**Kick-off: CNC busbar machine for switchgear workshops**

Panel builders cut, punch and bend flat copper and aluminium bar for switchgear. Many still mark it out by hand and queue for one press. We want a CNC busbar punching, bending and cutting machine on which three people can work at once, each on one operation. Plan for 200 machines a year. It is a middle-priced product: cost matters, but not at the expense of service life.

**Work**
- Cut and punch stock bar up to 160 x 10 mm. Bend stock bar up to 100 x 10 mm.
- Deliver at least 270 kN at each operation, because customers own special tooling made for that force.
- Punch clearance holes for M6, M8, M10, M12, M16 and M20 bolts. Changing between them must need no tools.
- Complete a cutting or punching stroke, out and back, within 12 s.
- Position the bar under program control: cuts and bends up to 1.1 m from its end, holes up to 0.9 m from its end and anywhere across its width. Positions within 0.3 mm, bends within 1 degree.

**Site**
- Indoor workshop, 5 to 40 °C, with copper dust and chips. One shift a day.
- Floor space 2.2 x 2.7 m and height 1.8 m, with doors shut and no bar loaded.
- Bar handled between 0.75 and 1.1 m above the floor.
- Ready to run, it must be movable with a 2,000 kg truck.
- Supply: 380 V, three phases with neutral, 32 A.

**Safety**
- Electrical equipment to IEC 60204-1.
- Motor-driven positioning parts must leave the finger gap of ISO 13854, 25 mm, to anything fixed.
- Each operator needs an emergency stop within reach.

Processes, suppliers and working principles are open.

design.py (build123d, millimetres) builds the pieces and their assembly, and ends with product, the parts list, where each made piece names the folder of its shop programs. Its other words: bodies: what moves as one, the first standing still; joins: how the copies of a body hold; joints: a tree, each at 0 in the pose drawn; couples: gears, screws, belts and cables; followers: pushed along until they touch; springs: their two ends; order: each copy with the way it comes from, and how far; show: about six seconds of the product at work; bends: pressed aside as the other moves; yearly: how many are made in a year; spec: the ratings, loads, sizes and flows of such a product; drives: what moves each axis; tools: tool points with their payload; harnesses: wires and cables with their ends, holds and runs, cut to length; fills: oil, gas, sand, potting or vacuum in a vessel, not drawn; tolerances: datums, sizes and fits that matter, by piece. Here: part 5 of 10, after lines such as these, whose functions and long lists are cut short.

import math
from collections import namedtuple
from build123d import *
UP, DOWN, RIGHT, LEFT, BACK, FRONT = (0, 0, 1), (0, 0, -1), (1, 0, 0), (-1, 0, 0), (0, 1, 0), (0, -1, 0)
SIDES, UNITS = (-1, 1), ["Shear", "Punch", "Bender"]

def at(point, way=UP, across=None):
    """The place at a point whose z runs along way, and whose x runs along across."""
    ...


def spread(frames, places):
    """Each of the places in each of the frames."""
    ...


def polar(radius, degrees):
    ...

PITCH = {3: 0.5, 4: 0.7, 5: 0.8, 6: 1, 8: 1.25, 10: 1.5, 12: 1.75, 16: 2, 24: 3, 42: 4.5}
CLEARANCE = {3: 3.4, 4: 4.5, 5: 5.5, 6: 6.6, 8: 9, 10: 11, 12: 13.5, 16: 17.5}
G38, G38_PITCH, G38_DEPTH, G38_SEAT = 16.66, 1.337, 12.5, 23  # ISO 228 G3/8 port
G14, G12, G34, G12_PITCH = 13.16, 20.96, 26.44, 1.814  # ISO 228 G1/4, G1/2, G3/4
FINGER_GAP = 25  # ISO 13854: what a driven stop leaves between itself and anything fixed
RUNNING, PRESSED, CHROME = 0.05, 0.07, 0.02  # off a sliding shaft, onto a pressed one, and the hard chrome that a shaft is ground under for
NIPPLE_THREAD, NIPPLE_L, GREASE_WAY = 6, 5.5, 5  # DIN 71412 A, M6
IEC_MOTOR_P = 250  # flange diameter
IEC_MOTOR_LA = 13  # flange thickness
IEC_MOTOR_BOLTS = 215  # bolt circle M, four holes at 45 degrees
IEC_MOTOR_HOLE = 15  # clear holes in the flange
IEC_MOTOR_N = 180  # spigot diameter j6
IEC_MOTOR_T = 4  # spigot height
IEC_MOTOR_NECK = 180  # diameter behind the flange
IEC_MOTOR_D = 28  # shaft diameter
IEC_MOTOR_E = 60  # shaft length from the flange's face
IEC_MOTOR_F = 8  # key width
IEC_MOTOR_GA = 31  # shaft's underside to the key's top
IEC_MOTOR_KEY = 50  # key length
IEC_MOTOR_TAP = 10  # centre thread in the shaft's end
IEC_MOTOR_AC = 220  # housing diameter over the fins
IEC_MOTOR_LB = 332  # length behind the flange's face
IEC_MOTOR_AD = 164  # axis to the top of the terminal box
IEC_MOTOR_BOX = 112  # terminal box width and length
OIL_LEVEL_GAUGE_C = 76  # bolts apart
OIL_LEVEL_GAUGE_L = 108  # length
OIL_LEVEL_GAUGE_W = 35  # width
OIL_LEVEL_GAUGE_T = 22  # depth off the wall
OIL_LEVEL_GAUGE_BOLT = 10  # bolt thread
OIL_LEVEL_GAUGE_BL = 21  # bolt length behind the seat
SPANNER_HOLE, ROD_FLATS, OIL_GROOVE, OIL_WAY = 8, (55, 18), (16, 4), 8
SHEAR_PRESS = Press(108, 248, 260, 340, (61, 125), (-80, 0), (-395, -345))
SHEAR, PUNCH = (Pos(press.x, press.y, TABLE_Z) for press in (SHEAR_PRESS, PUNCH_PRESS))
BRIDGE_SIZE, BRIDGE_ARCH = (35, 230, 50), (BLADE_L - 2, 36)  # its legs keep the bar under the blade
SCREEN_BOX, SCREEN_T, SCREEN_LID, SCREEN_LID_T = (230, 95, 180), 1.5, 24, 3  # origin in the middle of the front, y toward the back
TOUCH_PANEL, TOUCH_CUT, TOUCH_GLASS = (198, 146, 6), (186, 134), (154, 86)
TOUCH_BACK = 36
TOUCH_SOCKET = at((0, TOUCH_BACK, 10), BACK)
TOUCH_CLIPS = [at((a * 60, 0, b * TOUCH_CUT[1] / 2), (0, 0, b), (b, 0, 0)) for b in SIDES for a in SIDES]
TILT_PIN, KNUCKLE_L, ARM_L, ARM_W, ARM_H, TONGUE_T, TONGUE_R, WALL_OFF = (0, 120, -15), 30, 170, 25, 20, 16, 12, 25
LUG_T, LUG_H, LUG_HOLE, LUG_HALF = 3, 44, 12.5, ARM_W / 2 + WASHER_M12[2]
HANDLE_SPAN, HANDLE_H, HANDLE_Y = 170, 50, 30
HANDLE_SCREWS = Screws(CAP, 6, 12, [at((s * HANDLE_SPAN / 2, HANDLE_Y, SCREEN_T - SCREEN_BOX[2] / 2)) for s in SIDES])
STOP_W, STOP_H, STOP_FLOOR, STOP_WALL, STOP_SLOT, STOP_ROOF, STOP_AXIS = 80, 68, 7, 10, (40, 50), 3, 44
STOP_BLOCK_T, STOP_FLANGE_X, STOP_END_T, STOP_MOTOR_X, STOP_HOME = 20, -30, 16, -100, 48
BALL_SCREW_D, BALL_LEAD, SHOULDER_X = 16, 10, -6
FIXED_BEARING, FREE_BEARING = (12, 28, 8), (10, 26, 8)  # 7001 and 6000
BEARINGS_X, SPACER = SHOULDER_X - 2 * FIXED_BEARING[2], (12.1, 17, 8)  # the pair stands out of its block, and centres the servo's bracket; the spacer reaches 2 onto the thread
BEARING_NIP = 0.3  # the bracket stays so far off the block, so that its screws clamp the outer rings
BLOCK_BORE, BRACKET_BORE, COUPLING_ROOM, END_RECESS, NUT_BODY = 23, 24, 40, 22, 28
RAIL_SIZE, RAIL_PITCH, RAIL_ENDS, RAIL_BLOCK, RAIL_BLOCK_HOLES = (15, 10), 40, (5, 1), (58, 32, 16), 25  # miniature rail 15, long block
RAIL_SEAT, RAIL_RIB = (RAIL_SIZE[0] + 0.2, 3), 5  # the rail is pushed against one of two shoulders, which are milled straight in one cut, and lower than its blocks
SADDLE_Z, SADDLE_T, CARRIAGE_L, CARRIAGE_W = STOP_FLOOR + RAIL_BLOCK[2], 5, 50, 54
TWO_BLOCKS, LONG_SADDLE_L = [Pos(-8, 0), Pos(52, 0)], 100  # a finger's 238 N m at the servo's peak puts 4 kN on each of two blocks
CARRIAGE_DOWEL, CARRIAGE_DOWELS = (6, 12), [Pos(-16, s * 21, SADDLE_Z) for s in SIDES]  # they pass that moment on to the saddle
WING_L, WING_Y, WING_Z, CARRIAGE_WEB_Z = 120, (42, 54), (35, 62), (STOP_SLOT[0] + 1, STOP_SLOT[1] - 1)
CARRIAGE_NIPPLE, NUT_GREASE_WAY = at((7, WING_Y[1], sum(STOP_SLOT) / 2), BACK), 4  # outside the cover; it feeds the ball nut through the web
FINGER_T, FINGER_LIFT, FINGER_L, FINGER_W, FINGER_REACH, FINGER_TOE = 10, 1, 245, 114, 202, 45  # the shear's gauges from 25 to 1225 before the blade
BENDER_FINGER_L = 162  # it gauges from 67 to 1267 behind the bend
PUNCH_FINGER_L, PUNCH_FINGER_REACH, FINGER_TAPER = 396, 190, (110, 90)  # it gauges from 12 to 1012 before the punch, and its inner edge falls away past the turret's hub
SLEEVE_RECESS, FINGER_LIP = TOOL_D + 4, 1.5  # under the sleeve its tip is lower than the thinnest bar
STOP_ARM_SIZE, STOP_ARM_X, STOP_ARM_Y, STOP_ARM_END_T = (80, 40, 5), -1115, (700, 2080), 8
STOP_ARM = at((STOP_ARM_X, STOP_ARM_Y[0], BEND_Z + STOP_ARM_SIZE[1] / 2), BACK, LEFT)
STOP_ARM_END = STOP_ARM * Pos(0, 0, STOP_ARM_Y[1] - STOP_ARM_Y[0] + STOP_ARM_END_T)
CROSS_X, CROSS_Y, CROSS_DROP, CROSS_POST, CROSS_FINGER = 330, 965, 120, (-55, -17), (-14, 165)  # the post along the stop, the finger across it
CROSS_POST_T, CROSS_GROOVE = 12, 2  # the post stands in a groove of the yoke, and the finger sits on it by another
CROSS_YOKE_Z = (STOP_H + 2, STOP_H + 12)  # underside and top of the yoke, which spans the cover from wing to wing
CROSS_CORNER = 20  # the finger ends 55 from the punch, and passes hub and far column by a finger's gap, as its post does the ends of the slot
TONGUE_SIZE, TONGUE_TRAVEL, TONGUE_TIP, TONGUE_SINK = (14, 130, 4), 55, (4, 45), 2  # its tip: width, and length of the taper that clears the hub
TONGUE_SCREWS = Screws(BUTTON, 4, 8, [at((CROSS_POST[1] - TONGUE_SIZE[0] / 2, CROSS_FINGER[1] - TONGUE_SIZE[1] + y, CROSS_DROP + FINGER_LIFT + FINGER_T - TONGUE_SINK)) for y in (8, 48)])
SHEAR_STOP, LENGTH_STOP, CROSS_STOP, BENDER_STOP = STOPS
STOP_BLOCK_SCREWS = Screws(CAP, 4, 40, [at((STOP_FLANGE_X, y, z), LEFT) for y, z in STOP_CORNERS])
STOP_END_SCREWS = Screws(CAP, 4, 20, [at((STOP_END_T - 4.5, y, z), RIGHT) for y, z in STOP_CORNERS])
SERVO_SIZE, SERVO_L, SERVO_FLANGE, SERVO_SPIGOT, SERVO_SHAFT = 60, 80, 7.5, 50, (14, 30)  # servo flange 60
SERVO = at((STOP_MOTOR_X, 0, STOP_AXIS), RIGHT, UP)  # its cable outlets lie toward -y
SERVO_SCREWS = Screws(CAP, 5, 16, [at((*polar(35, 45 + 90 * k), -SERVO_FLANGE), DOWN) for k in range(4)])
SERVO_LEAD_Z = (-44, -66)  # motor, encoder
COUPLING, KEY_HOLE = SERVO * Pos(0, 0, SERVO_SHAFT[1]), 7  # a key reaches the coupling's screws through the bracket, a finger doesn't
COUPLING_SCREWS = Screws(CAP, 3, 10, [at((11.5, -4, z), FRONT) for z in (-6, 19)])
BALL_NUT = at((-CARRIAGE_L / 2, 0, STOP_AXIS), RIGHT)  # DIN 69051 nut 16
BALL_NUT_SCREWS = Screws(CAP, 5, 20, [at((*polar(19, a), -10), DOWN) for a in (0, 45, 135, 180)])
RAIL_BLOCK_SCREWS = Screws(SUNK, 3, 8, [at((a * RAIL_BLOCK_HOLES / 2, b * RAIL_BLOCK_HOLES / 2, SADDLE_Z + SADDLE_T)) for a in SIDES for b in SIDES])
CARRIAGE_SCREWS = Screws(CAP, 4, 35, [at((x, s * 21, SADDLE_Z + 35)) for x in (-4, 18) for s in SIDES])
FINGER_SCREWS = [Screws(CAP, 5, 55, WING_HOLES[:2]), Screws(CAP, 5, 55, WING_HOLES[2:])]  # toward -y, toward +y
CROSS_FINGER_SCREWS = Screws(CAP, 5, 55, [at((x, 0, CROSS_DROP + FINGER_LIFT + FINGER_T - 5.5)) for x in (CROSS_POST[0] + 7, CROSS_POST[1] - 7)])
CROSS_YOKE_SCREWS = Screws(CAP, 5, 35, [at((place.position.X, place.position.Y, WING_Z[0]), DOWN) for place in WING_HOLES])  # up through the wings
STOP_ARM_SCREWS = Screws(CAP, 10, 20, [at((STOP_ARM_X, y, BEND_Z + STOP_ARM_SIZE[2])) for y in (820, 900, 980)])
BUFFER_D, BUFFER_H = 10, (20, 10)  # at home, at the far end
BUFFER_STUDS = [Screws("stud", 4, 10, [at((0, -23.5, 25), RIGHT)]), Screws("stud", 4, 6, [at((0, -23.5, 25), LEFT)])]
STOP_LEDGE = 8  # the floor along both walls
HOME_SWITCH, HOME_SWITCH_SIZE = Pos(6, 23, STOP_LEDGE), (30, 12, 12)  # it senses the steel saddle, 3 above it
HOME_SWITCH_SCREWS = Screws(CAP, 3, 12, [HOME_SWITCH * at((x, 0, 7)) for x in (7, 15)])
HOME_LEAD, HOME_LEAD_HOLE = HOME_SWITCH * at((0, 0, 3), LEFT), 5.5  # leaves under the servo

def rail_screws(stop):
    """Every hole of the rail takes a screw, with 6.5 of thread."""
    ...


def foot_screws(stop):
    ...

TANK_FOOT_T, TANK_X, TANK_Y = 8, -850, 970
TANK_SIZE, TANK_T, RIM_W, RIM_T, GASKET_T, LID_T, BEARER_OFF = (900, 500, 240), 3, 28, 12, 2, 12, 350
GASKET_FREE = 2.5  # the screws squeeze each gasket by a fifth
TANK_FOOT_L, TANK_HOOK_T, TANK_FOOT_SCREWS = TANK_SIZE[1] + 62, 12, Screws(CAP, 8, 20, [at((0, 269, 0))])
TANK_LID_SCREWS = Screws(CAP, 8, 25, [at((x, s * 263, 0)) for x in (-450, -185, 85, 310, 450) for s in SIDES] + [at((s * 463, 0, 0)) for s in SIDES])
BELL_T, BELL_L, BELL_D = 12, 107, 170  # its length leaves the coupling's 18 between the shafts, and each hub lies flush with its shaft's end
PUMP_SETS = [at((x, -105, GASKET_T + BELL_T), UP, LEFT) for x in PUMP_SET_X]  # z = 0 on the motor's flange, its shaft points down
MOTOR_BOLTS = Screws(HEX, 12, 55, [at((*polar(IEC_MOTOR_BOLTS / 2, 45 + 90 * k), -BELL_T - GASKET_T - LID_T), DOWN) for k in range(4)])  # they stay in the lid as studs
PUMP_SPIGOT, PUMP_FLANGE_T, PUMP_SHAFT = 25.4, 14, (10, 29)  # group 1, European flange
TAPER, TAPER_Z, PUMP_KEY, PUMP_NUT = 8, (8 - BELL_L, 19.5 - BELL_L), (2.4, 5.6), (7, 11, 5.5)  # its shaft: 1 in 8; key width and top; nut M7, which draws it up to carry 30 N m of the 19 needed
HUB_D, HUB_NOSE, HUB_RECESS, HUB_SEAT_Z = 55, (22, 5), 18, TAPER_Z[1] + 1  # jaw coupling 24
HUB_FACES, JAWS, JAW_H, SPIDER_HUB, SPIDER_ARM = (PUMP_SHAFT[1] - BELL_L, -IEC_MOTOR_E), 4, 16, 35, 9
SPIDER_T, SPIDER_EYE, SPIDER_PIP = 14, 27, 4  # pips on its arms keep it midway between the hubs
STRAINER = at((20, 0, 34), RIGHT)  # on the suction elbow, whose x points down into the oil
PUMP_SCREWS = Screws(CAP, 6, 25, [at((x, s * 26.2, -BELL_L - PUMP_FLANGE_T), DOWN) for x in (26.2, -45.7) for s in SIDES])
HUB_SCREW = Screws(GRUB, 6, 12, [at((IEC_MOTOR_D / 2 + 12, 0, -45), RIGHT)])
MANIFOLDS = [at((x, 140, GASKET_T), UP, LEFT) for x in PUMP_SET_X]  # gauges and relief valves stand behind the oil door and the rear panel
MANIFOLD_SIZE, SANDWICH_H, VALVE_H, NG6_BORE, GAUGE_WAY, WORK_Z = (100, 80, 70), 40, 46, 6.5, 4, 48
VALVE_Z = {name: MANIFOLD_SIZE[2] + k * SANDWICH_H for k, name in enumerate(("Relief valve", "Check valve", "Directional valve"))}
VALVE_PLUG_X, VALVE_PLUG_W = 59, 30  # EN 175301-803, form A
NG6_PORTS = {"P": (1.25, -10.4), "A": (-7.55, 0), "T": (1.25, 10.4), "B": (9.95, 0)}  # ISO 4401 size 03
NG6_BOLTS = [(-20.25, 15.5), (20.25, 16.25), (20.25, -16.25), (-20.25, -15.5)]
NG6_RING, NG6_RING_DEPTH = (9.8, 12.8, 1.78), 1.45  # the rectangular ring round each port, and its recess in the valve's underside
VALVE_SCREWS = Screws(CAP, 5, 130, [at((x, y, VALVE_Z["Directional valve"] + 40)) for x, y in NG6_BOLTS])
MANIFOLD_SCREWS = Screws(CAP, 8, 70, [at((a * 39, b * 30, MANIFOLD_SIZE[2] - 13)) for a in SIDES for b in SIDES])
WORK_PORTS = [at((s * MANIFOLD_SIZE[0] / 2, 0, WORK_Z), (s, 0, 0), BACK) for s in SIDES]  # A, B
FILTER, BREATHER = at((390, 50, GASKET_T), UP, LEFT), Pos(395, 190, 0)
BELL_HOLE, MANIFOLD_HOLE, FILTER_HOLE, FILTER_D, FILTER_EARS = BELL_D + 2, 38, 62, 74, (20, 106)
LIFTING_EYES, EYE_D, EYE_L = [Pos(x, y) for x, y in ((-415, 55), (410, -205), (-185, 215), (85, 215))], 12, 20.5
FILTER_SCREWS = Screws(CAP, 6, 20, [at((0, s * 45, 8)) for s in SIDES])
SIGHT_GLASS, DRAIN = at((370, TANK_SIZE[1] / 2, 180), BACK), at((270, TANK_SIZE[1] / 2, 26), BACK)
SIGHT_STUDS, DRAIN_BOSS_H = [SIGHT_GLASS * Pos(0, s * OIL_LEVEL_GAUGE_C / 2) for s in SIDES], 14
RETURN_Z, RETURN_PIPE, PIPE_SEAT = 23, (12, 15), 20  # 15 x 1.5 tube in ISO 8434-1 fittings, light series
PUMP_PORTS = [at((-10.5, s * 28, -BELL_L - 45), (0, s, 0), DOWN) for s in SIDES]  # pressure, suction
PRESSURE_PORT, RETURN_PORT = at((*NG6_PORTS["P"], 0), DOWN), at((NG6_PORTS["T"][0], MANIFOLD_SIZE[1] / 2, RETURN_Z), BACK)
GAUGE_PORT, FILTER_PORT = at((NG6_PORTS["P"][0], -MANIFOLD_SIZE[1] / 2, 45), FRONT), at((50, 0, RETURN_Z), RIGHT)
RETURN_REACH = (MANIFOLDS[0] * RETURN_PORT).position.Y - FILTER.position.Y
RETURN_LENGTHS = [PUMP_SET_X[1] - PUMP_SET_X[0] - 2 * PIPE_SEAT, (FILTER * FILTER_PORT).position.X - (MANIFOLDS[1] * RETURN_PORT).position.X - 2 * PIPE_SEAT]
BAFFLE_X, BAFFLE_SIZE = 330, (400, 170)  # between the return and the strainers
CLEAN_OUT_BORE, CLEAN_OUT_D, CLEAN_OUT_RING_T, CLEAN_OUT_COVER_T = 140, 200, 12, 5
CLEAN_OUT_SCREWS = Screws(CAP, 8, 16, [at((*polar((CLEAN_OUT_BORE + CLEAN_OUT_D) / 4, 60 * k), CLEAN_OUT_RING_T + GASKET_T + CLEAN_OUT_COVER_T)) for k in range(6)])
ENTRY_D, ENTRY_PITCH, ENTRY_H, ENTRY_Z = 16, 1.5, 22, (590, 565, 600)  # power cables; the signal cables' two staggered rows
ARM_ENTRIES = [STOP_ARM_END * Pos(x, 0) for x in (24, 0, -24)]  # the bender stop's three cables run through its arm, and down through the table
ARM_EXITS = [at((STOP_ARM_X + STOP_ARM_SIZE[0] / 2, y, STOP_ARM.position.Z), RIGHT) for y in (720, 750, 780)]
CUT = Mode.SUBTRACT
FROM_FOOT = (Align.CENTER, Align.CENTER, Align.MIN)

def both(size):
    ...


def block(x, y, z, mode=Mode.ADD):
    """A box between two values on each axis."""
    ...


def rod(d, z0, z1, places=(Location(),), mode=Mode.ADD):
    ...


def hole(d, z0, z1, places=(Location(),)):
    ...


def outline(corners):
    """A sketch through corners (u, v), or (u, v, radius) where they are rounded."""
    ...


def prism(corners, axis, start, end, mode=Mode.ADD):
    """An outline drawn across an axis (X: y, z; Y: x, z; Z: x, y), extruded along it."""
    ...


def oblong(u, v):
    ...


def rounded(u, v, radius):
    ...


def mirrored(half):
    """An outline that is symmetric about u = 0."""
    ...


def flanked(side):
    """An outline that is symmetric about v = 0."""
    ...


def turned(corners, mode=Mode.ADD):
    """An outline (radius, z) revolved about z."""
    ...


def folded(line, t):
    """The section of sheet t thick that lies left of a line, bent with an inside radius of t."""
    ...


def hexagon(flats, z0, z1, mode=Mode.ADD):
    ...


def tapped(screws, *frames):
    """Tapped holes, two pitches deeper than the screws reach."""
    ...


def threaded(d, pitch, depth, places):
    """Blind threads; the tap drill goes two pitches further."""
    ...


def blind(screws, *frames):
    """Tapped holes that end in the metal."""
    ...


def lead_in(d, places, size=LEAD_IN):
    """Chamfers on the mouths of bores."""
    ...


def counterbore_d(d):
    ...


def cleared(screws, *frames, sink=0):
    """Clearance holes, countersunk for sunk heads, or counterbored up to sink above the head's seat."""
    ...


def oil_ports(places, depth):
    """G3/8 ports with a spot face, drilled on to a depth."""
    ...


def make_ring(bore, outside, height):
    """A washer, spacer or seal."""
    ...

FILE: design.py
def make_screen_lug():
    _, y, z = TILT_PIN
    with BuildPart() as lug:
        prism([(SCREEN_BOX[1], z - LUG_H / 2), (y + 15, z - LUG_H / 2, 10), (y + 15, z + LUG_H / 2, 10), (SCREEN_BOX[1], z + LUG_H / 2)], "X", *both(LUG_T))
        hole(LUG_HOLE, *both(LUG_T), [at(TILT_PIN, RIGHT)])
    return lug.part


def make_touch_panel():
    w, h, proud = TOUCH_PANEL
    with BuildPart() as panel:
        prism(rounded(both(w), both(h), 5), "Y", -proud, 0)
        chamfer(panel.faces().sort_by(Axis.Y)[0].edges(), 1.5)
        block(both(TOUCH_CUT[0]), (0, TOUCH_BACK), both(TOUCH_CUT[1]))
        with Locations(TOUCH_SOCKET):
            Box(22, 16, 1, mode=CUT)
        prism(rounded(both(w - 12), both(h - 22), 2), "Y", -proud, 0.4 - proud, CUT)  # the front foil's seam
        prism(rounded(both(w - 24), both(h - 36), 16), "Y", -proud, 1 - proud, CUT)
        block(both(TOUCH_GLASS[0]), (-proud, 2.5 - proud), both(TOUCH_GLASS[1]), CUT)
        with Locations(*TOUCH_CLIPS):
            block(both(10), (20, 26), (-3, 0), CUT)
    return panel.part


def make_touch_clip():
    with BuildPart() as clip:  # hooks into the case; its jack screw bears on the back of the sheet
        block(both(10), (20, 26), (-3, 0))
        block(both(10), (12, 26), (0, 8))
        rod(4, SCREEN_T, 32, [at((0, 0, 4), BACK)])
    return clip.part


def make_touch_glass():
    with BuildPart() as glass:
        block(both(TOUCH_GLASS[0]), (1.3 - TOUCH_PANEL[2], 2.5 - TOUCH_PANEL[2]), both(TOUCH_GLASS[1]))
    return glass.part


def make_screen_handle():
    top, half = -SCREEN_BOX[2] / 2, HANDLE_SPAN / 2
    with BuildPart() as handle:
        prism(mirrored([(half + 2, top - HANDLE_H, 10), (half + 8, top), (half - 8, top), (half - 8, top - HANDLE_H + 8, 6)]), "Y", HANDLE_Y - 11, HANDLE_Y + 11)
        tapped(HANDLE_SCREWS)
    return handle.part


# ================================================================ servo stops
SCREW_AXIS = at((0, 0, STOP_AXIS), RIGHT)
STOP_SECTION = mirrored([(STOP_W / 2, 0), (STOP_W / 2, STOP_H - 6), (STOP_W / 2 - 10, STOP_H)])


def stop_profile_section():
    """As extruded."""
    half, inner, rib = STOP_W / 2, STOP_W / 2 - STOP_WALL, RAIL_SIZE[0] / 2 + RAIL_RIB
    return mirrored([(half, 0), (half, 27), (half - 2, 27), (half - 2, 31), (half, 31), (half, STOP_SLOT[0], 0.5), (inner, STOP_SLOT[0], 0.5),
                     (inner, STOP_LEDGE, 1), (rib, STOP_LEDGE), (rib, STOP_FLOOR + RAIL_SEAT[1])])


def rail_seat():
    """From the shoulder that the rail lies against to the other."""
    return -RAIL_SIZE[0] / 2, RAIL_SEAT[0] - RAIL_SIZE[0] / 2


def make_stop_profile(stop):
    with BuildPart() as profile:
        prism(stop_profile_section(), "X", 0, stop.room)
        block((0, stop.room), rail_seat(), (STOP_FLOOR, STOP_H), CUT)
        tapped(rail_screws(stop))
        tapped(HOME_SWITCH_SCREWS._replace(length=15))
        cleared(foot_screws(stop))
        blind(STOP_BLOCK_SCREWS)
        blind(STOP_END_SCREWS, Pos(stop.room, 0))
    return profile.part


def make_stop_cover(stop):
    inner = STOP_W / 2 - STOP_WALL
    with BuildPart() as cover:
        prism(mirrored([(inner, STOP_H - STOP_ROOF, 3), (inner, STOP_SLOT[1], 0.5), (STOP_W / 2, STOP_SLOT[1], 0.5), *STOP_SECTION[1:3]]), "X", 0, stop.room)
        blind(STOP_BLOCK_SCREWS)
        blind(STOP_END_SCREWS, Pos(stop.room, 0))
    return cover.part


def make_bearing_block():
    with BuildPart() as body:
        prism(STOP_SECTION, "X", -STOP_BLOCK_T, 0)
        hole(FIXED_BEARING[1], -STOP_BLOCK_T, SHOULDER_X, [SCREW_AXIS])
        lead_in(FIXED_BEARING[1], [SCREW_AXIS * at((0, 0, -STOP_BLOCK_T), DOWN)], 0.5)
        hole(BLOCK_BORE, SHOULDER_X, 0, [SCREW_AXIS])
        hole(HOME_LEAD_HOLE, 0, 2 * STOP_BLOCK_T, [HOME_LEAD])
        blind(BUFFER_STUDS[0])
        cleared(STOP_BLOCK_SCREWS)
    return body.part


def make_stop_end_plate():
    with BuildPart() as plate:
        prism(STOP_SECTION, "X", 0, STOP_END_T)
        hole(FREE_BEARING[1], 0, 10.5, [SCREW_AXIS])
        lead_in(FREE_BEARING[1], [SCREW_AXIS * at((0, 0, 0), DOWN)], 0.5)
        hole(END_RECESS, 0, STOP_END_T - 2, [SCREW_AXIS])
        blind(BUFFER_STUDS[1])
        cleared(STOP_END_SCREWS, sink=5)
    return plate.part


def make_servo_bracket():
    with BuildPart() as bracket:
        prism(STOP_SECTION, "X", STOP_FLANGE_X, -STOP_BLOCK_T - BEARING_NIP)
        block((STOP_MOTOR_X, STOP_FLANGE_X), both(SERVO_SIZE), (STOP_AXIS - SERVO_SIZE / 2, STOP_AXIS + SERVO_SIZE / 2))
        hole(BRACKET_BORE, STOP_MOTOR_X, 0, [SCREW_AXIS])
        hole(FIXED_BEARING[1], BEARINGS_X, 0, [SCREW_AXIS])  # its floor holds the bearings' outer rings
        hole(COUPLING_ROOM, STOP_MOTOR_X, STOP_FLANGE_X, [SCREW_AXIS])
        hole(SERVO_SPIGOT, 0, 4, [SERVO])
        lead_in(SERVO_SPIGOT, [SERVO * at((0, 0, 0), DOWN)], 0.5)
        hole(KEY_HOLE, 0, SERVO_SIZE / 2, spread([COUPLING], COUPLING_SCREWS.places))
        hole(HOME_LEAD_HOLE, 0, 2 * STOP_BLOCK_T, [HOME_LEAD])
        cleared(STOP_BLOCK_SCREWS)
        blind(SERVO_SCREWS, SERVO)
    return bracket.part


def make_buffer(k):
    with BuildPart() as buffer:
        turned([(0, 0), (BUFFER_D / 2, 0), (BUFFER_D / 2, BUFFER_H[k], 1), (0, BUFFER_H[k])])
        rod(BUFFER_STUDS[k].d, -BUFFER_STUDS[k].length, 0)
    return buffer.part


def make_home_switch():
    length, w, h = HOME_SWITCH_SIZE
    with BuildPart() as switch:
        prism(rounded((0, length), both(w), 1), "Z", 0, h)
        cleared(HOME_SWITCH_SCREWS, HOME_SWITCH.inverse(), sink=h)
    return switch.part


def make_servo_case():
    with BuildPart() as case:
        block(both(SERVO_SIZE), both(SERVO_SIZE), (17 - SERVO_L, 0))
        chamfer(case.edges().filter_by(Axis.Z), 3.6)
        block(both(56), both(56), (-SERVO_L, 17 - SERVO_L))
        with Locations(*SERVO_SCREWS.places):
            Box(12, 12, SERVO_L, align=FROM_FOOT, mode=CUT)  # room for the screws
        rod(SERVO_SPIGOT, 0, 3)
        for z in SERVO_LEAD_Z:
            block((-18, 0), (26, 39), (z - 6, z + 6))  # cable outlets
        cleared(SERVO_SCREWS)
        hole(SERVO_SHAFT[0] + 0.1, -60.1, 3)
    return case.part


def make_servo_shaft():
    with BuildPart() as shaft:
        rod(SERVO_SHAFT[0], -60, SERVO_SHAFT[1])
    return shaft.part


def make_stop_coupling():
    with BuildPart() as coupling:  # z = 0 at the end of the motor's shaft
        turned([(7, -11), (16, -11), (16, 0), (13, 0), (13, 13), (16, 13), (16, 24), (5, 24), (5, 0.5), (7, 0.5)])
        for hub in ((-11, -1), (14, 24)):
            block((0, 16), both(1), hub, CUT)
        tapped(COUPLING_SCREWS)
        cleared(COUPLING_SCREWS._replace(length=4), sink=12)
    return coupling.part


def make_ball_screw(stop):
    with BuildPart() as screw:  # ends as for BK 12 and BF 12
        rod(BALL_SCREW_D, SHOULDER_X, stop.room + 2)
        chamfer(screw.edges().filter_by(GeomType.CIRCLE), 0.8)
        rod(FIXED_BEARING[0], SHOULDER_X - 36, SHOULDER_X)
        rod(10, SHOULDER_X - 51, SHOULDER_X - 36)
        rod(FREE_BEARING[0], stop.room + 2, stop.room + 11)
    return screw.part


def make_ball_nut():
    with BuildPart() as nut:
        rod(48, -10, 0)
        block(both(48), both(40), (-10, 0), Mode.INTERSECT)
        rod(NUT_BODY - 0.02, 0, 47)
        hole(5.5, -10, 0, [Pos(*polar(19, a)) for a in (0, 45, 135, 180, 225, 315)])
        hole(BALL_SCREW_D + 0.4, -10, 47)
        hole(NUT_GREASE_WAY, 0, -WING_Y[1], [BALL_NUT.inverse() * CARRIAGE_NIPPLE])
    return nut.part


def rail_section(play=0):
    half, h = RAIL_SIZE[0] / 2 + play, STOP_FLOOR + RAIL_SIZE[1]
    return mirrored([(half, STOP_FLOOR), (half, h - 4.5), (half - 1.2, h - 3), (half, h - 1.5), (half, h + play)])


def make_guide_rail(stop):
    with BuildPart() as rail:
        prism(rail_section(), "X", RAIL_ENDS[0], stop.room - RAIL_ENDS[1])
        cleared(rail_screws(stop), sink=5)
    return rail.part


def make_rail_block():
    length, w, h = RAIL_BLOCK
    with BuildPart() as body:
        block(both(length), both(w), (STOP_FLOOR + 4, STOP_FLOOR + h))
        prism(rail_section(RUNNING), "X", *both(length), CUT)
        tapped(RAIL_BLOCK_SCREWS)
    return body.part


def make_saddle():
    with BuildPart() as saddle:
        block((-CARRIAGE_L / 2, LONG_SADDLE_L - CARRIAGE_L / 2), both(CARRIAGE_W), (SADDLE_Z, SADDLE_Z + SADDLE_T))
        cleared(RAIL_BLOCK_SCREWS, *TWO_BLOCKS)
        tapped(CARRIAGE_SCREWS)
        hole(CARRIAGE_DOWEL[0], 0, SADDLE_T, CARRIAGE_DOWELS)
    return saddle.part


def carriage_plan():
    """Two wings on a web."""
    return mirrored(flanked([(WING_L / 2, WING_Y[1]), (WING_L / 2, WING_Y[0]), (CARRIAGE_L / 2, WING_Y[0], 7)]))


def make_stop_carriage():
    side, foot, web = CARRIAGE_W / 2, SADDLE_Z + SADDLE_T, CARRIAGE_WEB_Z
    with BuildPart() as carriage:
        prism(carriage_plan(), "Z", foot, WING_Z[1])
        for s in SIDES:
            block(both(WING_L), (s * side, s * WING_Y[1]), (foot, WING_Z[0]), CUT)
            for z in ((foot, web[0]), (web[1], WING_Z[1])):
                block(both(WING_L), (s * side, s * WING_Y[0]), z, CUT)  # the walls of profile and cover pass here
        hole(NUT_BODY, 0, CARRIAGE_L, [BALL_NUT])
        blind(BALL_NUT_SCREWS, BALL_NUT)
        hole(CARRIAGE_DOWEL[0], 0, CARRIAGE_DOWEL[1] + 1, CARRIAGE_DOWELS)
        threaded(NIPPLE_THREAD, PITCH[NIPPLE_THREAD], NIPPLE_L + 1.5, [CARRIAGE_NIPPLE])
        hole(NUT_GREASE_WAY, 0, -WING_Y[1], [CARRIAGE_NIPPLE])
        for screws in (CARRIAGE_SCREWS, *FINGER_SCREWS):
            cleared(screws, sink=6)
    return carriage.part


def make_finger_post(drop=0):
    """Between the wing and a finger that lies drop under the stop's own foot."""
    with BuildPart() as post:
        block(both(WING_L), WING_Y, (FINGER_LIFT + FINGER_T - drop, WING_Z[0]))
        cleared(FINGER_SCREWS[1]._replace(length=55 + drop))
    return post.part


def sleeve_recess():
    """Round the punch, as the length stop's finger stands at the end of its travel."""
    x, y, _ = ((LENGTH_STOP.place * Pos(STOP_HOME + LENGTH_STOP.travel, 0)).inverse() * PUNCH).position
    r = SLEEVE_RECESS / 2
    return rounded((x - r, x + r), (y - r, y + r), r - 3)


def make_stop_finger(side, length, reach, heel, at_punch=False):
    """heel: the corners of its inner edge, up to the face."""
    corners = [(-WING_L / 2, WING_Y[0]), *heel, (length, reach, 3), (length - FINGER_TOE, reach, 3), (length - FINGER_TOE, FINGER_W, 6), (-WING_L / 2, FINGER_W, 3)]
    with BuildPart() as finger:
        prism([(x, side * y, *r) for x, y, *r in corners], "Z", FINGER_LIFT, FINGER_LIFT + FINGER_T)
        if at_punch:
            prism(sleeve_recess(), "Z", FINGER_LIFT + FINGER_LIP, FINGER_LIFT + FINGER_T, CUT)
        tapped(FINGER_SCREWS[side > 0])
    return finger.part


def make_shear_finger():
    """What enters the bridge is narrower than its arch by a finger's gap on each side"""
    inner, outer = (SHEAR_STOP.place.position.Y - SHEAR_PRESS.y + y for y in both(BRIDGE_ARCH[0] - 2 * FINGER_GAP))
    return make_stop_finger(-1, FINGER_L, outer, [(WING_L / 2, WING_Y[0]), (WING_L / 2 + 40, inner, 20), (FINGER_L, inner, 3)])


def make_length_finger():
    return make_stop_finger(1, PUNCH_FINGER_L, PUNCH_FINGER_REACH, [(PUNCH_FINGER_L - FINGER_TAPER[0], WING_Y[0]), (PUNCH_FINGER_L, FINGER_TAPER[1])], at_punch=True)


def make_bender_finger():
    return make_stop_finger(-1, BENDER_FINGER_L, FINGER_REACH, [(BENDER_FINGER_L, WING_Y[0])])


def cross_groove():
    """Takes the post, in the yoke and in the finger."""
    return oblong(both(2 * WING_L), both(CROSS_POST_T + 2 * RUNNING))


def make_cross_yoke():
    under, top = CROSS_YOKE_Z
    with BuildPart() as yoke:
        prism(rounded(both(WING_L), both(2 * WING_Y[1]), 3), "Z", WING_Z[1], top)
        block(both(WING_L), both(2 * WING_Y[0]), (WING_Z[1], under), CUT)  # clears the cover
        prism(cross_groove(), "Z", top - CROSS_GROOVE, top, CUT)
        blind(CROSS_YOKE_SCREWS)
        tapped(CROSS_FINGER_SCREWS)
    return yoke.part


def make_cross_finger_post():
    with BuildPart() as post:
        block(CROSS_POST, both(CROSS_POST_T), (CROSS_YOKE_Z[1] - CROSS_GROOVE, CROSS_DROP + FINGER_LIFT + CROSS_GROOVE))
        cleared(CROSS_FINGER_SCREWS)
    return post.part


def tongue_rebate():
    """Open to the finger's face and tip."""
    (w, length, _), face, tip = TONGUE_SIZE, CROSS_POST[1], CROSS_FINGER[1]
    return rounded((face - w, face + w), (tip - length - 6, tip + w), 5)


def tongue_slot(width):
    """Its ends stop the tongue's screws."""
    first, last = (place.position for place in TONGUE_SCREWS.places)
    return rounded([first.X + x for x in both(width)], (first.Y - width / 2, last.Y + TONGUE_TRAVEL + width / 2), width / 2 - 0.1)


def make_cross_tongue():
    (w, length, t), face, tip, foot = TONGUE_SIZE, CROSS_POST[1], CROSS_FINGER[1], CROSS_DROP + FINGER_LIFT
    back = face - w + RUNNING
    with BuildPart() as tongue:
        prism([(back, tip - length), (face, tip - length), (face, tip), (face - TONGUE_TIP[0], tip, 1), (back, tip - TONGUE_TIP[1])], "Z", foot, foot + t)
        prism(tongue_lip(), "Z", foot + FINGER_LIP, foot + t, CUT)
        tapped(TONGUE_SCREWS)
    return tongue.part


def tongue_lip():
    """Under the sleeve it is lower than the thinnest bar."""
    return oblong(both(WING_L), [CROSS_FINGER[1] + y for y in both(SLEEVE_RECESS)])


def make_cross_finger():
    foot, (heel, face), (tail, tip) = CROSS_DROP + FINGER_LIFT, CROSS_POST, CROSS_FINGER
    with BuildPart() as finger:
        prism([(heel, tail, 3), (face, tail, 3), (face, tip, 1), (heel + CROSS_CORNER, tip, 3), (heel, tip - CROSS_CORNER, 3)], "Z", foot, foot + FINGER_T)
        prism(cross_groove(), "Z", foot, foot + CROSS_GROOVE, CUT)
        prism(tongue_rebate(), "Z", foot, foot + TONGUE_SIZE[2], CUT)
        prism(tongue_slot(CLEARANCE[TONGUE_SCREWS.d]), "Z", foot, foot + FINGER_T, CUT)
        prism(tongue_slot(counterbore_d(TONGUE_SCREWS.d)), "Z", foot + FINGER_T - TONGUE_SINK, foot + FINGER_T, CUT)
        cleared(CROSS_FINGER_SCREWS, sink=6)
    return finger.part


def make_stop_arm():
    (w, h, wall), inward = STOP_ARM_SIZE, STOP_ARM.inverse()
    with BuildPart() as arm:
        with BuildSketch():
            RectangleRounded(w, h, 2 * wall)
            RectangleRounded(w - 2 * wall, h - 2 * wall, wall, mode=CUT)
        extrude(amount=STOP_ARM_Y[1] - STOP_ARM_Y[0])
        cleared(STOP_ARM_SCREWS, inward, sink=h)
        tapped(foot_screws(BENDER_STOP), inward * BENDER_STOP.place)
        hole(ENTRY_D, 0, -wall - 1, spread([inward], ARM_EXITS))
    return arm.part


def make_stop_arm_end(glands=False):
    w, h, wall = STOP_ARM_SIZE
    with BuildPart() as end:
        prism(rounded(both(w), both(h), 2 * wall), "Z", -STOP_ARM_END_T, 0)
        if glands:
            hole(ENTRY_D, 0, -STOP_ARM_END_T, spread([STOP_ARM_END.inverse()], ARM_ENTRIES))
    return end.part


# ================================================================ power unit
def make_tank_trough():
    length, w, h = TANK_SIZE
    with BuildPart() as trough:
        prism(folded([(-w / 2, h), (-w / 2, 0), (w / 2, 0), (w / 2, h)], TANK_T), "X", *both(length - 2 * TANK_T))
        hole(10.5, 0, -TANK_T, SIGHT_STUDS)
        hole(18, 0, -TANK_T, [DRAIN])
    return trough.part


def make_tank_end():
    with BuildPart() as end:
        prism(mirrored([(TANK_SIZE[1] / 2, 0, 2 * TANK_T), (TANK_SIZE[1] / 2, TANK_SIZE[2])]), "X", *both(TANK_T))
        hole(CLEAN_OUT_BORE, *both(TANK_T), [at((0, 0, TANK_SIZE[2] / 2), RIGHT)])
    return end.part


def make_clean_out_ring():
    with BuildPart() as ring:  # welded on outside, so that the tank's wall closes its tapped holes
        rod(CLEAN_OUT_D, 0, CLEAN_OUT_RING_T)
        hole(CLEAN_OUT_BORE, 0, CLEAN_OUT_RING_T)
        tapped(CLEAN_OUT_SCREWS._replace(length=CLEAN_OUT_RING_T + GASKET_T + CLEAN_OUT_COVER_T))
    return ring.part


def gasket_faces(seat):
    """A gasket is drawn at its free thickness, into both faces that squeeze it."""
    return [seat + GASKET_T / 2 + z for z in both(GASKET_FREE)]


def make_clean_out_gasket():
    z = gasket_faces(CLEAN_OUT_RING_T)
    with BuildPart() as gasket:
        rod(CLEAN_OUT_D, *z)
        hole(CLEAN_OUT_BORE, *z)
        cleared(CLEAN_OUT_SCREWS)
    return gasket.part


def make_clean_out_cover():
    seat = CLEAN_OUT_RING_T + GASKET_T
    with BuildPart() as cover:
        rod(CLEAN_OUT_D, seat, seat + CLEAN_OUT_COVER_T)
        cleared(CLEAN_OUT_SCREWS)
    return cover.part


def make_tank_baffle():
    with BuildPart() as baffle:
        block(both(TANK_T), both(BAFFLE_SIZE[0]), (0, BAFFLE_SIZE[1]))
    return baffle.part


def make_tank_foot():
    with BuildPart() as foot:
        block(both(50), both(TANK_FOOT_L), (-TANK_FOOT_T, 0))
        cleared(TANK_FOOT_SCREWS)
    return foot.part


def make_tank_hook():
    throat = -TANK_FOOT_L / 2 - 1
    with BuildPart() as hook:
        prism([(throat - 30, -TANK_FOOT_T), (throat, -TANK_FOOT_T), (throat, 0.5), (throat + 14, 0.5), (throat + 20, 4), (throat + 20, 14, 3), (throat - 30, 14, 3)], "X", *both(TANK_HOOK_T))
    return hook.part


def lid_outline(grown):
    return rounded(both(TANK_SIZE[0] + 2 * grown), both(TANK_SIZE[1] + 2 * grown), 8)


def make_tank_rim():
    z = (-LID_T - GASKET_T - RIM_T, -LID_T - GASKET_T)
    with BuildPart() as rim:
        prism(lid_outline(RIM_W), "Z", *z)
        prism(lid_outline(-10), "Z", *z, CUT)
        tapped(TANK_LID_SCREWS)
    return rim.part


def make_tank_gasket():
    z = gasket_faces(-LID_T - GASKET_T)
    with BuildPart() as gasket:
        prism(lid_outline(RIM_W), "Z", *z)
        prism(lid_outline(-10), "Z", *z, CUT)
        cleared(TANK_LID_SCREWS)
    return gasket.part


def make_bell_gasket():
    z = gasket_faces(-BELL_T - GASKET_T)
    with BuildPart() as gasket:
        rod(IEC_MOTOR_P, *z)
        hole(BELL_HOLE, *z)
        cleared(MOTOR_BOLTS)
    return gasket.part


def make_manifold_gasket():
    z = gasket_faces(-GASKET_T)
    with BuildPart() as gasket:
        prism(rounded(both(MANIFOLD_SIZE[0]), both(MANIFOLD_SIZE[1]), 2), "Z", *z)
        hole(MANIFOLD_HOLE, *z, [Pos(*NG6_PORTS["P"])])
        cleared(MANIFOLD_SCREWS)
    return gasket.part


def filter_flange(z0, z1):
    rod(FILTER_D, z0, z1)
    prism(rounded(*map(both, FILTER_EARS), 8), "Z", z0, z1)


def make_filter_gasket():
    z = gasket_faces(-GASKET_T)
    with BuildPart() as gasket:
        filter_flange(*z)
        hole(FILTER_HOLE, *z)
        cleared(FILTER_SCREWS)
    return gasket.part


def make_tank_lid():
    with BuildPart() as lid:  # what is screwed through it goes in with thread sealant
        prism(lid_outline(RIM_W), "Z", -LID_T, 0)
        cleared(TANK_LID_SCREWS)
        hole(BELL_HOLE, 0, -BELL_T - GASKET_T - LID_T, PUMP_SETS)
        tapped(MOTOR_BOLTS, *PUMP_SETS)
        tapped(MANIFOLD_SCREWS, *MANIFOLDS)
        hole(MANIFOLD_HOLE, 0, -GASKET_T - LID_T, spread(MANIFOLDS, [Pos(*NG6_PORTS["P"])]))
        hole(FILTER_HOLE, 0, -GASKET_T - LID_T, [FILTER])
        tapped(FILTER_SCREWS, FILTER)
        hole(G34, -LID_T, 0, [BREATHER])
        hole(EYE_D, -LID_T, 0, LIFTING_EYES)
    return lid.part


def make_iec_motor_housing():
    front, back = -0.19 * IEC_MOTOR_AC - IEC_MOTOR_LA, -IEC_MOTOR_LB + 0.4 * IEC_MOTOR_AC  # the finned part
    with BuildPart() as housing:
        with BuildSketch(Plane.XY.offset(front)):
            Circle(IEC_MOTOR_AC * 0.44)
            with PolarLocations(IEC_MOTOR_AC * 0.45, 36):
                Rectangle(IEC_MOTOR_AC * 0.1, IEC_MOTOR_AC * 0.018)
            Circle(IEC_MOTOR_AC / 2, mode=Mode.INTERSECT)
        extrude(amount=back - front)
        with Locations((0, 0, front)):
            Cylinder(IEC_MOTOR_AC * 0.48, IEC_MOTOR_AC * 0.12, align=(Align.CENTER, Align.CENTER, Align.MAX))  # front shield
            Cylinder(IEC_MOTOR_NECK / 2, -front, align=(Align.CENTER, Align.CENTER, Align.MIN))
        with Locations((0, 0, -IEC_MOTOR_LA / 2)):
            Cylinder(IEC_MOTOR_P / 2, IEC_MOTOR_LA)
        with Locations((0, 0, IEC_MOTOR_T / 2)):
            Cylinder(IEC_MOTOR_N / 2, IEC_MOTOR_T)
        with PolarLocations(IEC_MOTOR_BOLTS / 2, 4, 45):
            Cylinder(IEC_MOTOR_HOLE / 2, 2 * IEC_MOTOR_LA, mode=CUT)
        with Locations((0, IEC_MOTOR_AD - 1, front - IEC_MOTOR_BOX * 0.62)):
            Box(IEC_MOTOR_BOX, IEC_MOTOR_AD - IEC_MOTOR_AC * 0.4, IEC_MOTOR_BOX, align=(Align.CENTER, Align.MAX, Align.CENTER))  # terminal box
        with Locations((0, IEC_MOTOR_AD - 4, front - IEC_MOTOR_BOX * 0.62)):
            Box(IEC_MOTOR_BOX + 4, 8, IEC_MOTOR_BOX + 4)  # its lid
            with GridLocations(IEC_MOTOR_BOX - 10, 0.1, 2, 1):
                with Locations((0, 4, IEC_MOTOR_BOX / 2 - 5), (0, 4, 5 - IEC_MOTOR_BOX / 2)):
                    Box(6, 2, 6, mode=CUT)  # screws, sunk
        with Locations(Location((IEC_MOTOR_BOX / 2, (IEC_MOTOR_AD + IEC_MOTOR_AC / 2) / 2 - 4, front - IEC_MOTOR_BOX * 0.62), (0, 90, 0))):
            Cylinder(IEC_MOTOR_AD * 0.08, 6)  # cable entry, plugged
        Cylinder(IEC_MOTOR_D / 2 + 0.1, 3 * IEC_MOTOR_LB, mode=CUT)
    return housing.part


def make_iec_motor_cowl():
    with BuildPart() as cowl:
        with Locations((0, 0, -IEC_MOTOR_LB)):
            Cylinder(IEC_MOTOR_AC / 2, IEC_MOTOR_AC * 0.4, align=(Align.CENTER, Align.CENTER, Align.MIN))
        fillet(cowl.edges().group_by(Axis.Z)[0], IEC_MOTOR_AC * 0.05)
        with Locations((0, 0, 3 - IEC_MOTOR_LB)):
            Cylinder(IEC_MOTOR_AC * 0.47, IEC_MOTOR_AC, align=(Align.CENTER, Align.CENTER, Align.MIN), mode=CUT)
        with BuildSketch(Plane.XY.offset(-IEC_MOTOR_LB)):
            for k in (0.36, 0.3, 0.24, 0.18, 0.12):
                Circle(IEC_MOTOR_AC * (k + 0.018))
                Circle(IEC_MOTOR_AC * (k - 0.018), mode=CUT)
            with PolarLocations(0, 3):
                Rectangle(IEC_MOTOR_AC, IEC_MOTOR_AC * 0.04, mode=CUT)  # spokes
        extrude(amount=4, mode=CUT)  # air grille
    return cowl.part


def make_iec_motor_shaft():
    with BuildPart() as shaft:
        with Locations((0, 0, IEC_MOTOR_E)):
            Cylinder(IEC_MOTOR_D / 2, IEC_MOTOR_E + IEC_MOTOR_LB - 0.1 * IEC_MOTOR_AC, align=(Align.CENTER, Align.CENTER, Align.MAX))
        chamfer(shaft.edges().group_by(Axis.Z)[-1], IEC_MOTOR_D * 0.05)
        with Locations((0, IEC_MOTOR_GA - IEC_MOTOR_D / 2, IEC_MOTOR_E / 2)):
            Box(IEC_MOTOR_F, IEC_MOTOR_D / 2, IEC_MOTOR_KEY, align=(Align.CENTER, Align.MAX, Align.CENTER))  # key
        with Locations((0, 0, IEC_MOTOR_E)):
            Cylinder(IEC_MOTOR_TAP / 2, 4 * IEC_MOTOR_TAP, mode=CUT)
        with Locations((0, 0, -IEC_MOTOR_LB + 0.2 * IEC_MOTOR_AC)):
            Cylinder(IEC_MOTOR_AC * 0.1, IEC_MOTOR_AC * 0.16)  # fan
            with PolarLocations(IEC_MOTOR_AC * 0.22, 7):
                Box(IEC_MOTOR_AC * 0.28, 3, IEC_MOTOR_AC * 0.16)
    return shaft.part


def make_bell_housing():
    with BuildPart() as bell:
        turned([(IEC_MOTOR_N / 2 + 0.02, 0), (IEC_MOTOR_P / 2, 0), (IEC_MOTOR_P / 2, -BELL_T), (BELL_D / 2, -BELL_T), (66, -BELL_L), (PUMP_SPIGOT / 2 + 0.02, -BELL_L),
                (PUMP_SPIGOT / 2 + 0.02, 12 - BELL_L), (60, 12 - BELL_L), (BELL_D / 2 - 6, -4.5), (IEC_MOTOR_N / 2 + 0.02, -4.5)])
        cleared(MOTOR_BOLTS)
        tapped(PUMP_SCREWS)
    return bell.part

def spider_arms(mode=Mode.ADD):
    with PolarLocations(HUB_D / 4, 2 * JAWS, 90 / JAWS):
        Rectangle(HUB_D / 2 + 2, SPIDER_ARM, mode=mode)


def jaws(face, height, start):
    """They stand in every second gap between the spider's arms."""
    with BuildSketch() as sketch:
        for k in range(JAWS):
            add(outline([(0, 0), *[polar(HUB_D, start + (4 * k + s) * 90 / JAWS) for s in SIDES]]))
        Circle(HUB_D / 2, mode=Mode.INTERSECT)
        Circle(SPIDER_HUB / 2 + 0.5, mode=CUT)
        spider_arms(CUT)
    extrude(Pos(0, 0, face) * sketch.sketch, amount=height, dir=UP)


def make_pump_coupling():
    """The motor's half."""
    with BuildPart() as coupling:
        rod(HUB_D, HUB_FACES[1], HUB_FACES[1] + 30)
        jaws(HUB_FACES[1], -JAW_H, 0)
        hole(IEC_MOTOR_D, -IEC_MOTOR_E, 0)
        block(both(IEC_MOTOR_F), (0, IEC_MOTOR_D / 2 + 3.3), (-IEC_MOTOR_E, 0), CUT)
        hole(HUB_SCREW.d, 5, -HUB_SCREW.length - 2, HUB_SCREW.places)
    return coupling.part


def make_coupling_spider():
    with BuildPart() as spider:
        with BuildSketch(Plane.XY.offset((sum(HUB_FACES) - SPIDER_T) / 2)):
            Circle(SPIDER_HUB / 2)
            spider_arms()
            Circle(HUB_D / 2, mode=Mode.INTERSECT)
            Circle(SPIDER_EYE / 2, mode=CUT)
        extrude(amount=SPIDER_T)
        rod(SPIDER_PIP, *HUB_FACES, [Pos(*polar((SPIDER_HUB + HUB_D) / 4, (2 * k + 1) * 90 / JAWS)) for k in range(2 * JAWS)])
    return spider.part


def on_taper(z):
    return (PUMP_SHAFT[0] - (z - TAPER_Z[0]) / TAPER) / 2, z


def make_pump_hub():
    nose, back = HUB_NOSE[0] / 2, TAPER_Z[0] + HUB_NOSE[1]
    with BuildPart() as hub:
        turned([on_taper(TAPER_Z[0]), (nose, TAPER_Z[0]), (nose, back), (HUB_D / 2, back), (HUB_D / 2, HUB_FACES[0]),
                (HUB_RECESS / 2, HUB_FACES[0]), (HUB_RECESS / 2, HUB_SEAT_Z), on_taper(HUB_SEAT_Z)])
        jaws(HUB_FACES[0], JAW_H, 180 / JAWS)
        block(both(PUMP_KEY[0]), (0, PUMP_KEY[1] + 0.2), (TAPER_Z[0], HUB_SEAT_Z), CUT)
    return hub.part


def make_pump_body():
    with BuildPart() as body:
        flange = -BELL_L - PUMP_FLANGE_T
        prism(rounded((-53.7, 34.2), both(68.4), 8), "Z", flange, -BELL_L)
        prism(rounded((-37.5, 16.5), both(56), 16), "Z", -BELL_L - 90, flange)
        rod(PUMP_SPIGOT, -BELL_L, 6 - BELL_L)
        hole(7, 0, -PUMP_FLANGE_T, PUMP_SCREWS.places)
        hole(G38, 0, -G38_DEPTH, PUMP_PORTS)
        hole(PUMP_SHAFT[0] + 0.1, -BELL_L - 24.1, 0)
    return body.part


def make_pump_shaft():
    (start, end), r, thread = TAPER_Z, PUMP_SHAFT[0] / 2, PUMP_NUT[0] / 2
    with BuildPart() as shaft:
        turned([(0, -BELL_L - 24), (r, -BELL_L - 24), on_taper(start), on_taper(end), (thread, end), (thread, HUB_FACES[0]), (0, HUB_FACES[0])])
        block(both(PUMP_KEY[0]), (0, PUMP_KEY[1]), (start + 1, end - 1))  # key
    return shaft.part


def make_suction_elbow():
    x, _, z = STRAINER.position
    with BuildPart() as elbow:
        rod(G38, -11, 0)
        hexagon(22, 0, 9)
        rod(16, 9, z)
        block((-11, x), both(22), (z - 11, z + 11))
        hole(11, -11, z + 6)
        hole(10.5, 0, -x, [STRAINER])
        hole(G38, 0, -G38_DEPTH, [STRAINER])
    return elbow.part


def make_suction_strainer():
    with BuildPart() as strainer:
        rod(G38, -11, 0)
        hexagon(22, 0, 10)
        rod(46, 10, 80)
        hole(11, -11, 12)
        hole(42, 12, 80)
    return strainer.part


def make_manifold():
    length, w, h = MANIFOLD_SIZE
    with BuildPart() as manifold:
        block(both(length), both(w), (0, h))
        for port, floor in (("P", 0), ("A", WORK_Z), ("B", WORK_Z), ("T", RETURN_Z)):
            hole(NG6_BORE, floor, h, [Pos(*NG6_PORTS[port])])
        for port, place in zip("AB", WORK_PORTS):
            oil_ports([place], length / 2 - abs(NG6_PORTS[port][0]) + OIL_WAY / 2)
        oil_ports([RETURN_PORT], w / 2 - NG6_PORTS["T"][1] + OIL_WAY / 2)
        oil_ports([PRESSURE_PORT], G38_DEPTH + 2)
        threaded(G14, G38_PITCH, G38_DEPTH, [GAUGE_PORT])
        hole(GAUGE_WAY, 0, -w / 2 - NG6_PORTS["P"][1], [GAUGE_PORT])
        blind(VALVE_SCREWS)
        cleared(MANIFOLD_SCREWS, sink=h)
    return manifold.part


def valve_ports(depth):
    places = [Pos(*spot) for spot in NG6_PORTS.values()]
    hole(NG6_BORE, 0, depth, places)
    hole(NG6_RING[1], 0, NG6_RING_DEPTH, places)


def make_lifting_eye():
    with BuildPart() as eye:  # DIN 580 M12
        turned([(0, -EYE_L), (EYE_D / 2, -EYE_L), (EYE_D / 2, 0), (15, 0), (15, 4.5), (3.5, 10), (0, 10)])
        with Locations(at((0, 0, 28), FRONT)):
            Torus(21, 6)
    return eye.part


def make_relief_valve():
    with BuildPart() as valve:
        block(both(76), both(46), (0, SANDWICH_H))
        adjuster = [at((38, 0, SANDWICH_H / 2), RIGHT)]
        rod(24, 0, 12, adjuster)
        rod(11, 0, 60, adjuster)
        hole(5.5, 0, SANDWICH_H, [Pos(x, y) for x, y in NG6_BOLTS])
        valve_ports(SANDWICH_H)
    return valve.part


def make_check_valve():
    """Its two poppets hold the oil in the cylinder until the other line is under pressure, so that a ram stops where its valve is let go."""
    with BuildPart() as valve:
        block(both(90), both(46), (0, SANDWICH_H))
        rod(24, 0, 4, [at((s * 45, 0, SANDWICH_H / 2), (s, 0, 0)) for s in SIDES])  # plugs over the poppets
        hole(CLEARANCE[VALVE_SCREWS.d], 0, SANDWICH_H, [Pos(x, y) for x, y in NG6_BOLTS])
        valve_ports(SANDWICH_H)
    return valve.part


def make_directional_valve():
    with BuildPart() as valve:
        block(both(65), both(46), (0, VALVE_H))
        for s in SIDES:
            coil = [at((s * 32.5, 0, VALVE_H / 2), (s, 0, 0))]
            rod(45, 0, 53, coil)
            rod(32, 0, 74, coil)
            block([s * VALVE_PLUG_X + x for x in both(VALVE_PLUG_W)], both(VALVE_PLUG_W), (40, 83.5))  # plug
        cleared(VALVE_SCREWS, Pos(0, 0, -VALVE_Z["Directional valve"]), sink=12)
        valve_ports(16)
        hole(6, 0, NG6_PORTS["T"][1] - NG6_PORTS["P"][1], [at((*NG6_PORTS["P"], 11), BACK)])  # at rest the spool lets the pump's oil run to the tank
    return valve.part


def make_pressure_gauge():
    with BuildPart() as gauge:
        rod(G14, -11, 0)
        hexagon(14, 0, 14)
        turned([(0, 14), (30, 14), (30, 38), (33, 38), (33, 44), (29, 44), (29, 42), (0, 42)])
    return gauge.part


def make_return_fitting(ways):
    """A tee or an elbow on a long stud; the pipes run along x."""
    with BuildPart() as fitting:
        arms = [at((0, 0, RETURN_REACH), way) for way in ways]
        rod(G38, -11, RETURN_REACH)
        hexagon(22, 0, 9)
        block(both(22), both(22), (RETURN_REACH - 11, RETURN_REACH + 11))
        rod(21, 0, PIPE_SEAT, arms)
        rod(28, PIPE_SEAT - 4, PIPE_SEAT + 15, arms)  # union nuts
        hole(RETURN_PIPE[1], PIPE_SEAT, PIPE_SEAT + 15, arms)
        hole(RETURN_PIPE[0], -7, PIPE_SEAT, arms)
        hole(10, -11, RETURN_REACH)
    return fitting.part


def make_filter_fitting():
    with BuildPart() as fitting:
        rod(G12, -13, PIPE_SEAT)
        hexagon(27, 0, 9)
        rod(28, PIPE_SEAT - 4, PIPE_SEAT + 15)
        hole(RETURN_PIPE[1], PIPE_SEAT, PIPE_SEAT + 15)
        hole(RETURN_PIPE[0], -13, PIPE_SEAT)
    return fitting.part


def make_return_filter():
    with BuildPart() as body:
        rod(60, -90, 0)
        rod(FILTER_D, 0, 55)
        filter_flange(0, 8)
        rod(32, -30, 0, [FILTER_PORT])
        hole(G12, -14.5, 0, [FILTER_PORT])
        hole(14, -50, 0, [FILTER_PORT])
        hole(20, -90, 35)
        cleared(FILTER_SCREWS)
    return body.part


def make_filler_breather():
    with BuildPart() as breather:
        turned([(10, -14), (G34 / 2, -14), (G34 / 2, 0), (26, 0), (26, 18), (38, 18), (38, 55, 8), (0, 55), (0, 45), (10, 45)])
    return breather.part


def make_oil_level_gauge_gauge():
    with BuildPart() as gauge:
        Box(OIL_LEVEL_GAUGE_W, OIL_LEVEL_GAUGE_L, OIL_LEVEL_GAUGE_T - 5, align=(Align.CENTER, Align.CENTER, Align.MIN))
        fillet(gauge.edges().filter_by(Axis.Z), 8)
        with Locations((0, 0, OIL_LEVEL_GAUGE_T - 5)):
            Box(OIL_LEVEL_GAUGE_W * 0.5, OIL_LEVEL_GAUGE_C - 26, 4, mode=CUT)  # window
        with Locations((0, OIL_LEVEL_GAUGE_C / 2, 0), (0, -OIL_LEVEL_GAUGE_C / 2, 0)):
            Cylinder(OIL_LEVEL_GAUGE_BOLT / 2, OIL_LEVEL_GAUGE_BL, align=(Align.CENTER, Align.CENTER, Align.MAX))
        with BuildSketch(Plane.XY.offset(OIL_LEVEL_GAUGE_T - 5)):
            with Locations((0, OIL_LEVEL_GAUGE_C / 2), (0, -OIL_LEVEL_GAUGE_C / 2)):
                RegularPolygon(OIL_LEVEL_GAUGE_BOLT * 0.75, 6, major_radius=False)
        extrude(amount=5)
    return gauge.part


def make_drain_boss():
    return make_ring(G38, 30, DRAIN_BOSS_H)


def make_return_pipe(k):
    return make_ring(*RETURN_PIPE, RETURN_LENGTHS[k])


def make_drain_plug():
    with BuildPart() as plug:
        rod(G38, -12, 0)
        rod(22, 0, 5)
        hexagon(8, -2, 5, CUT)
    return plug.part
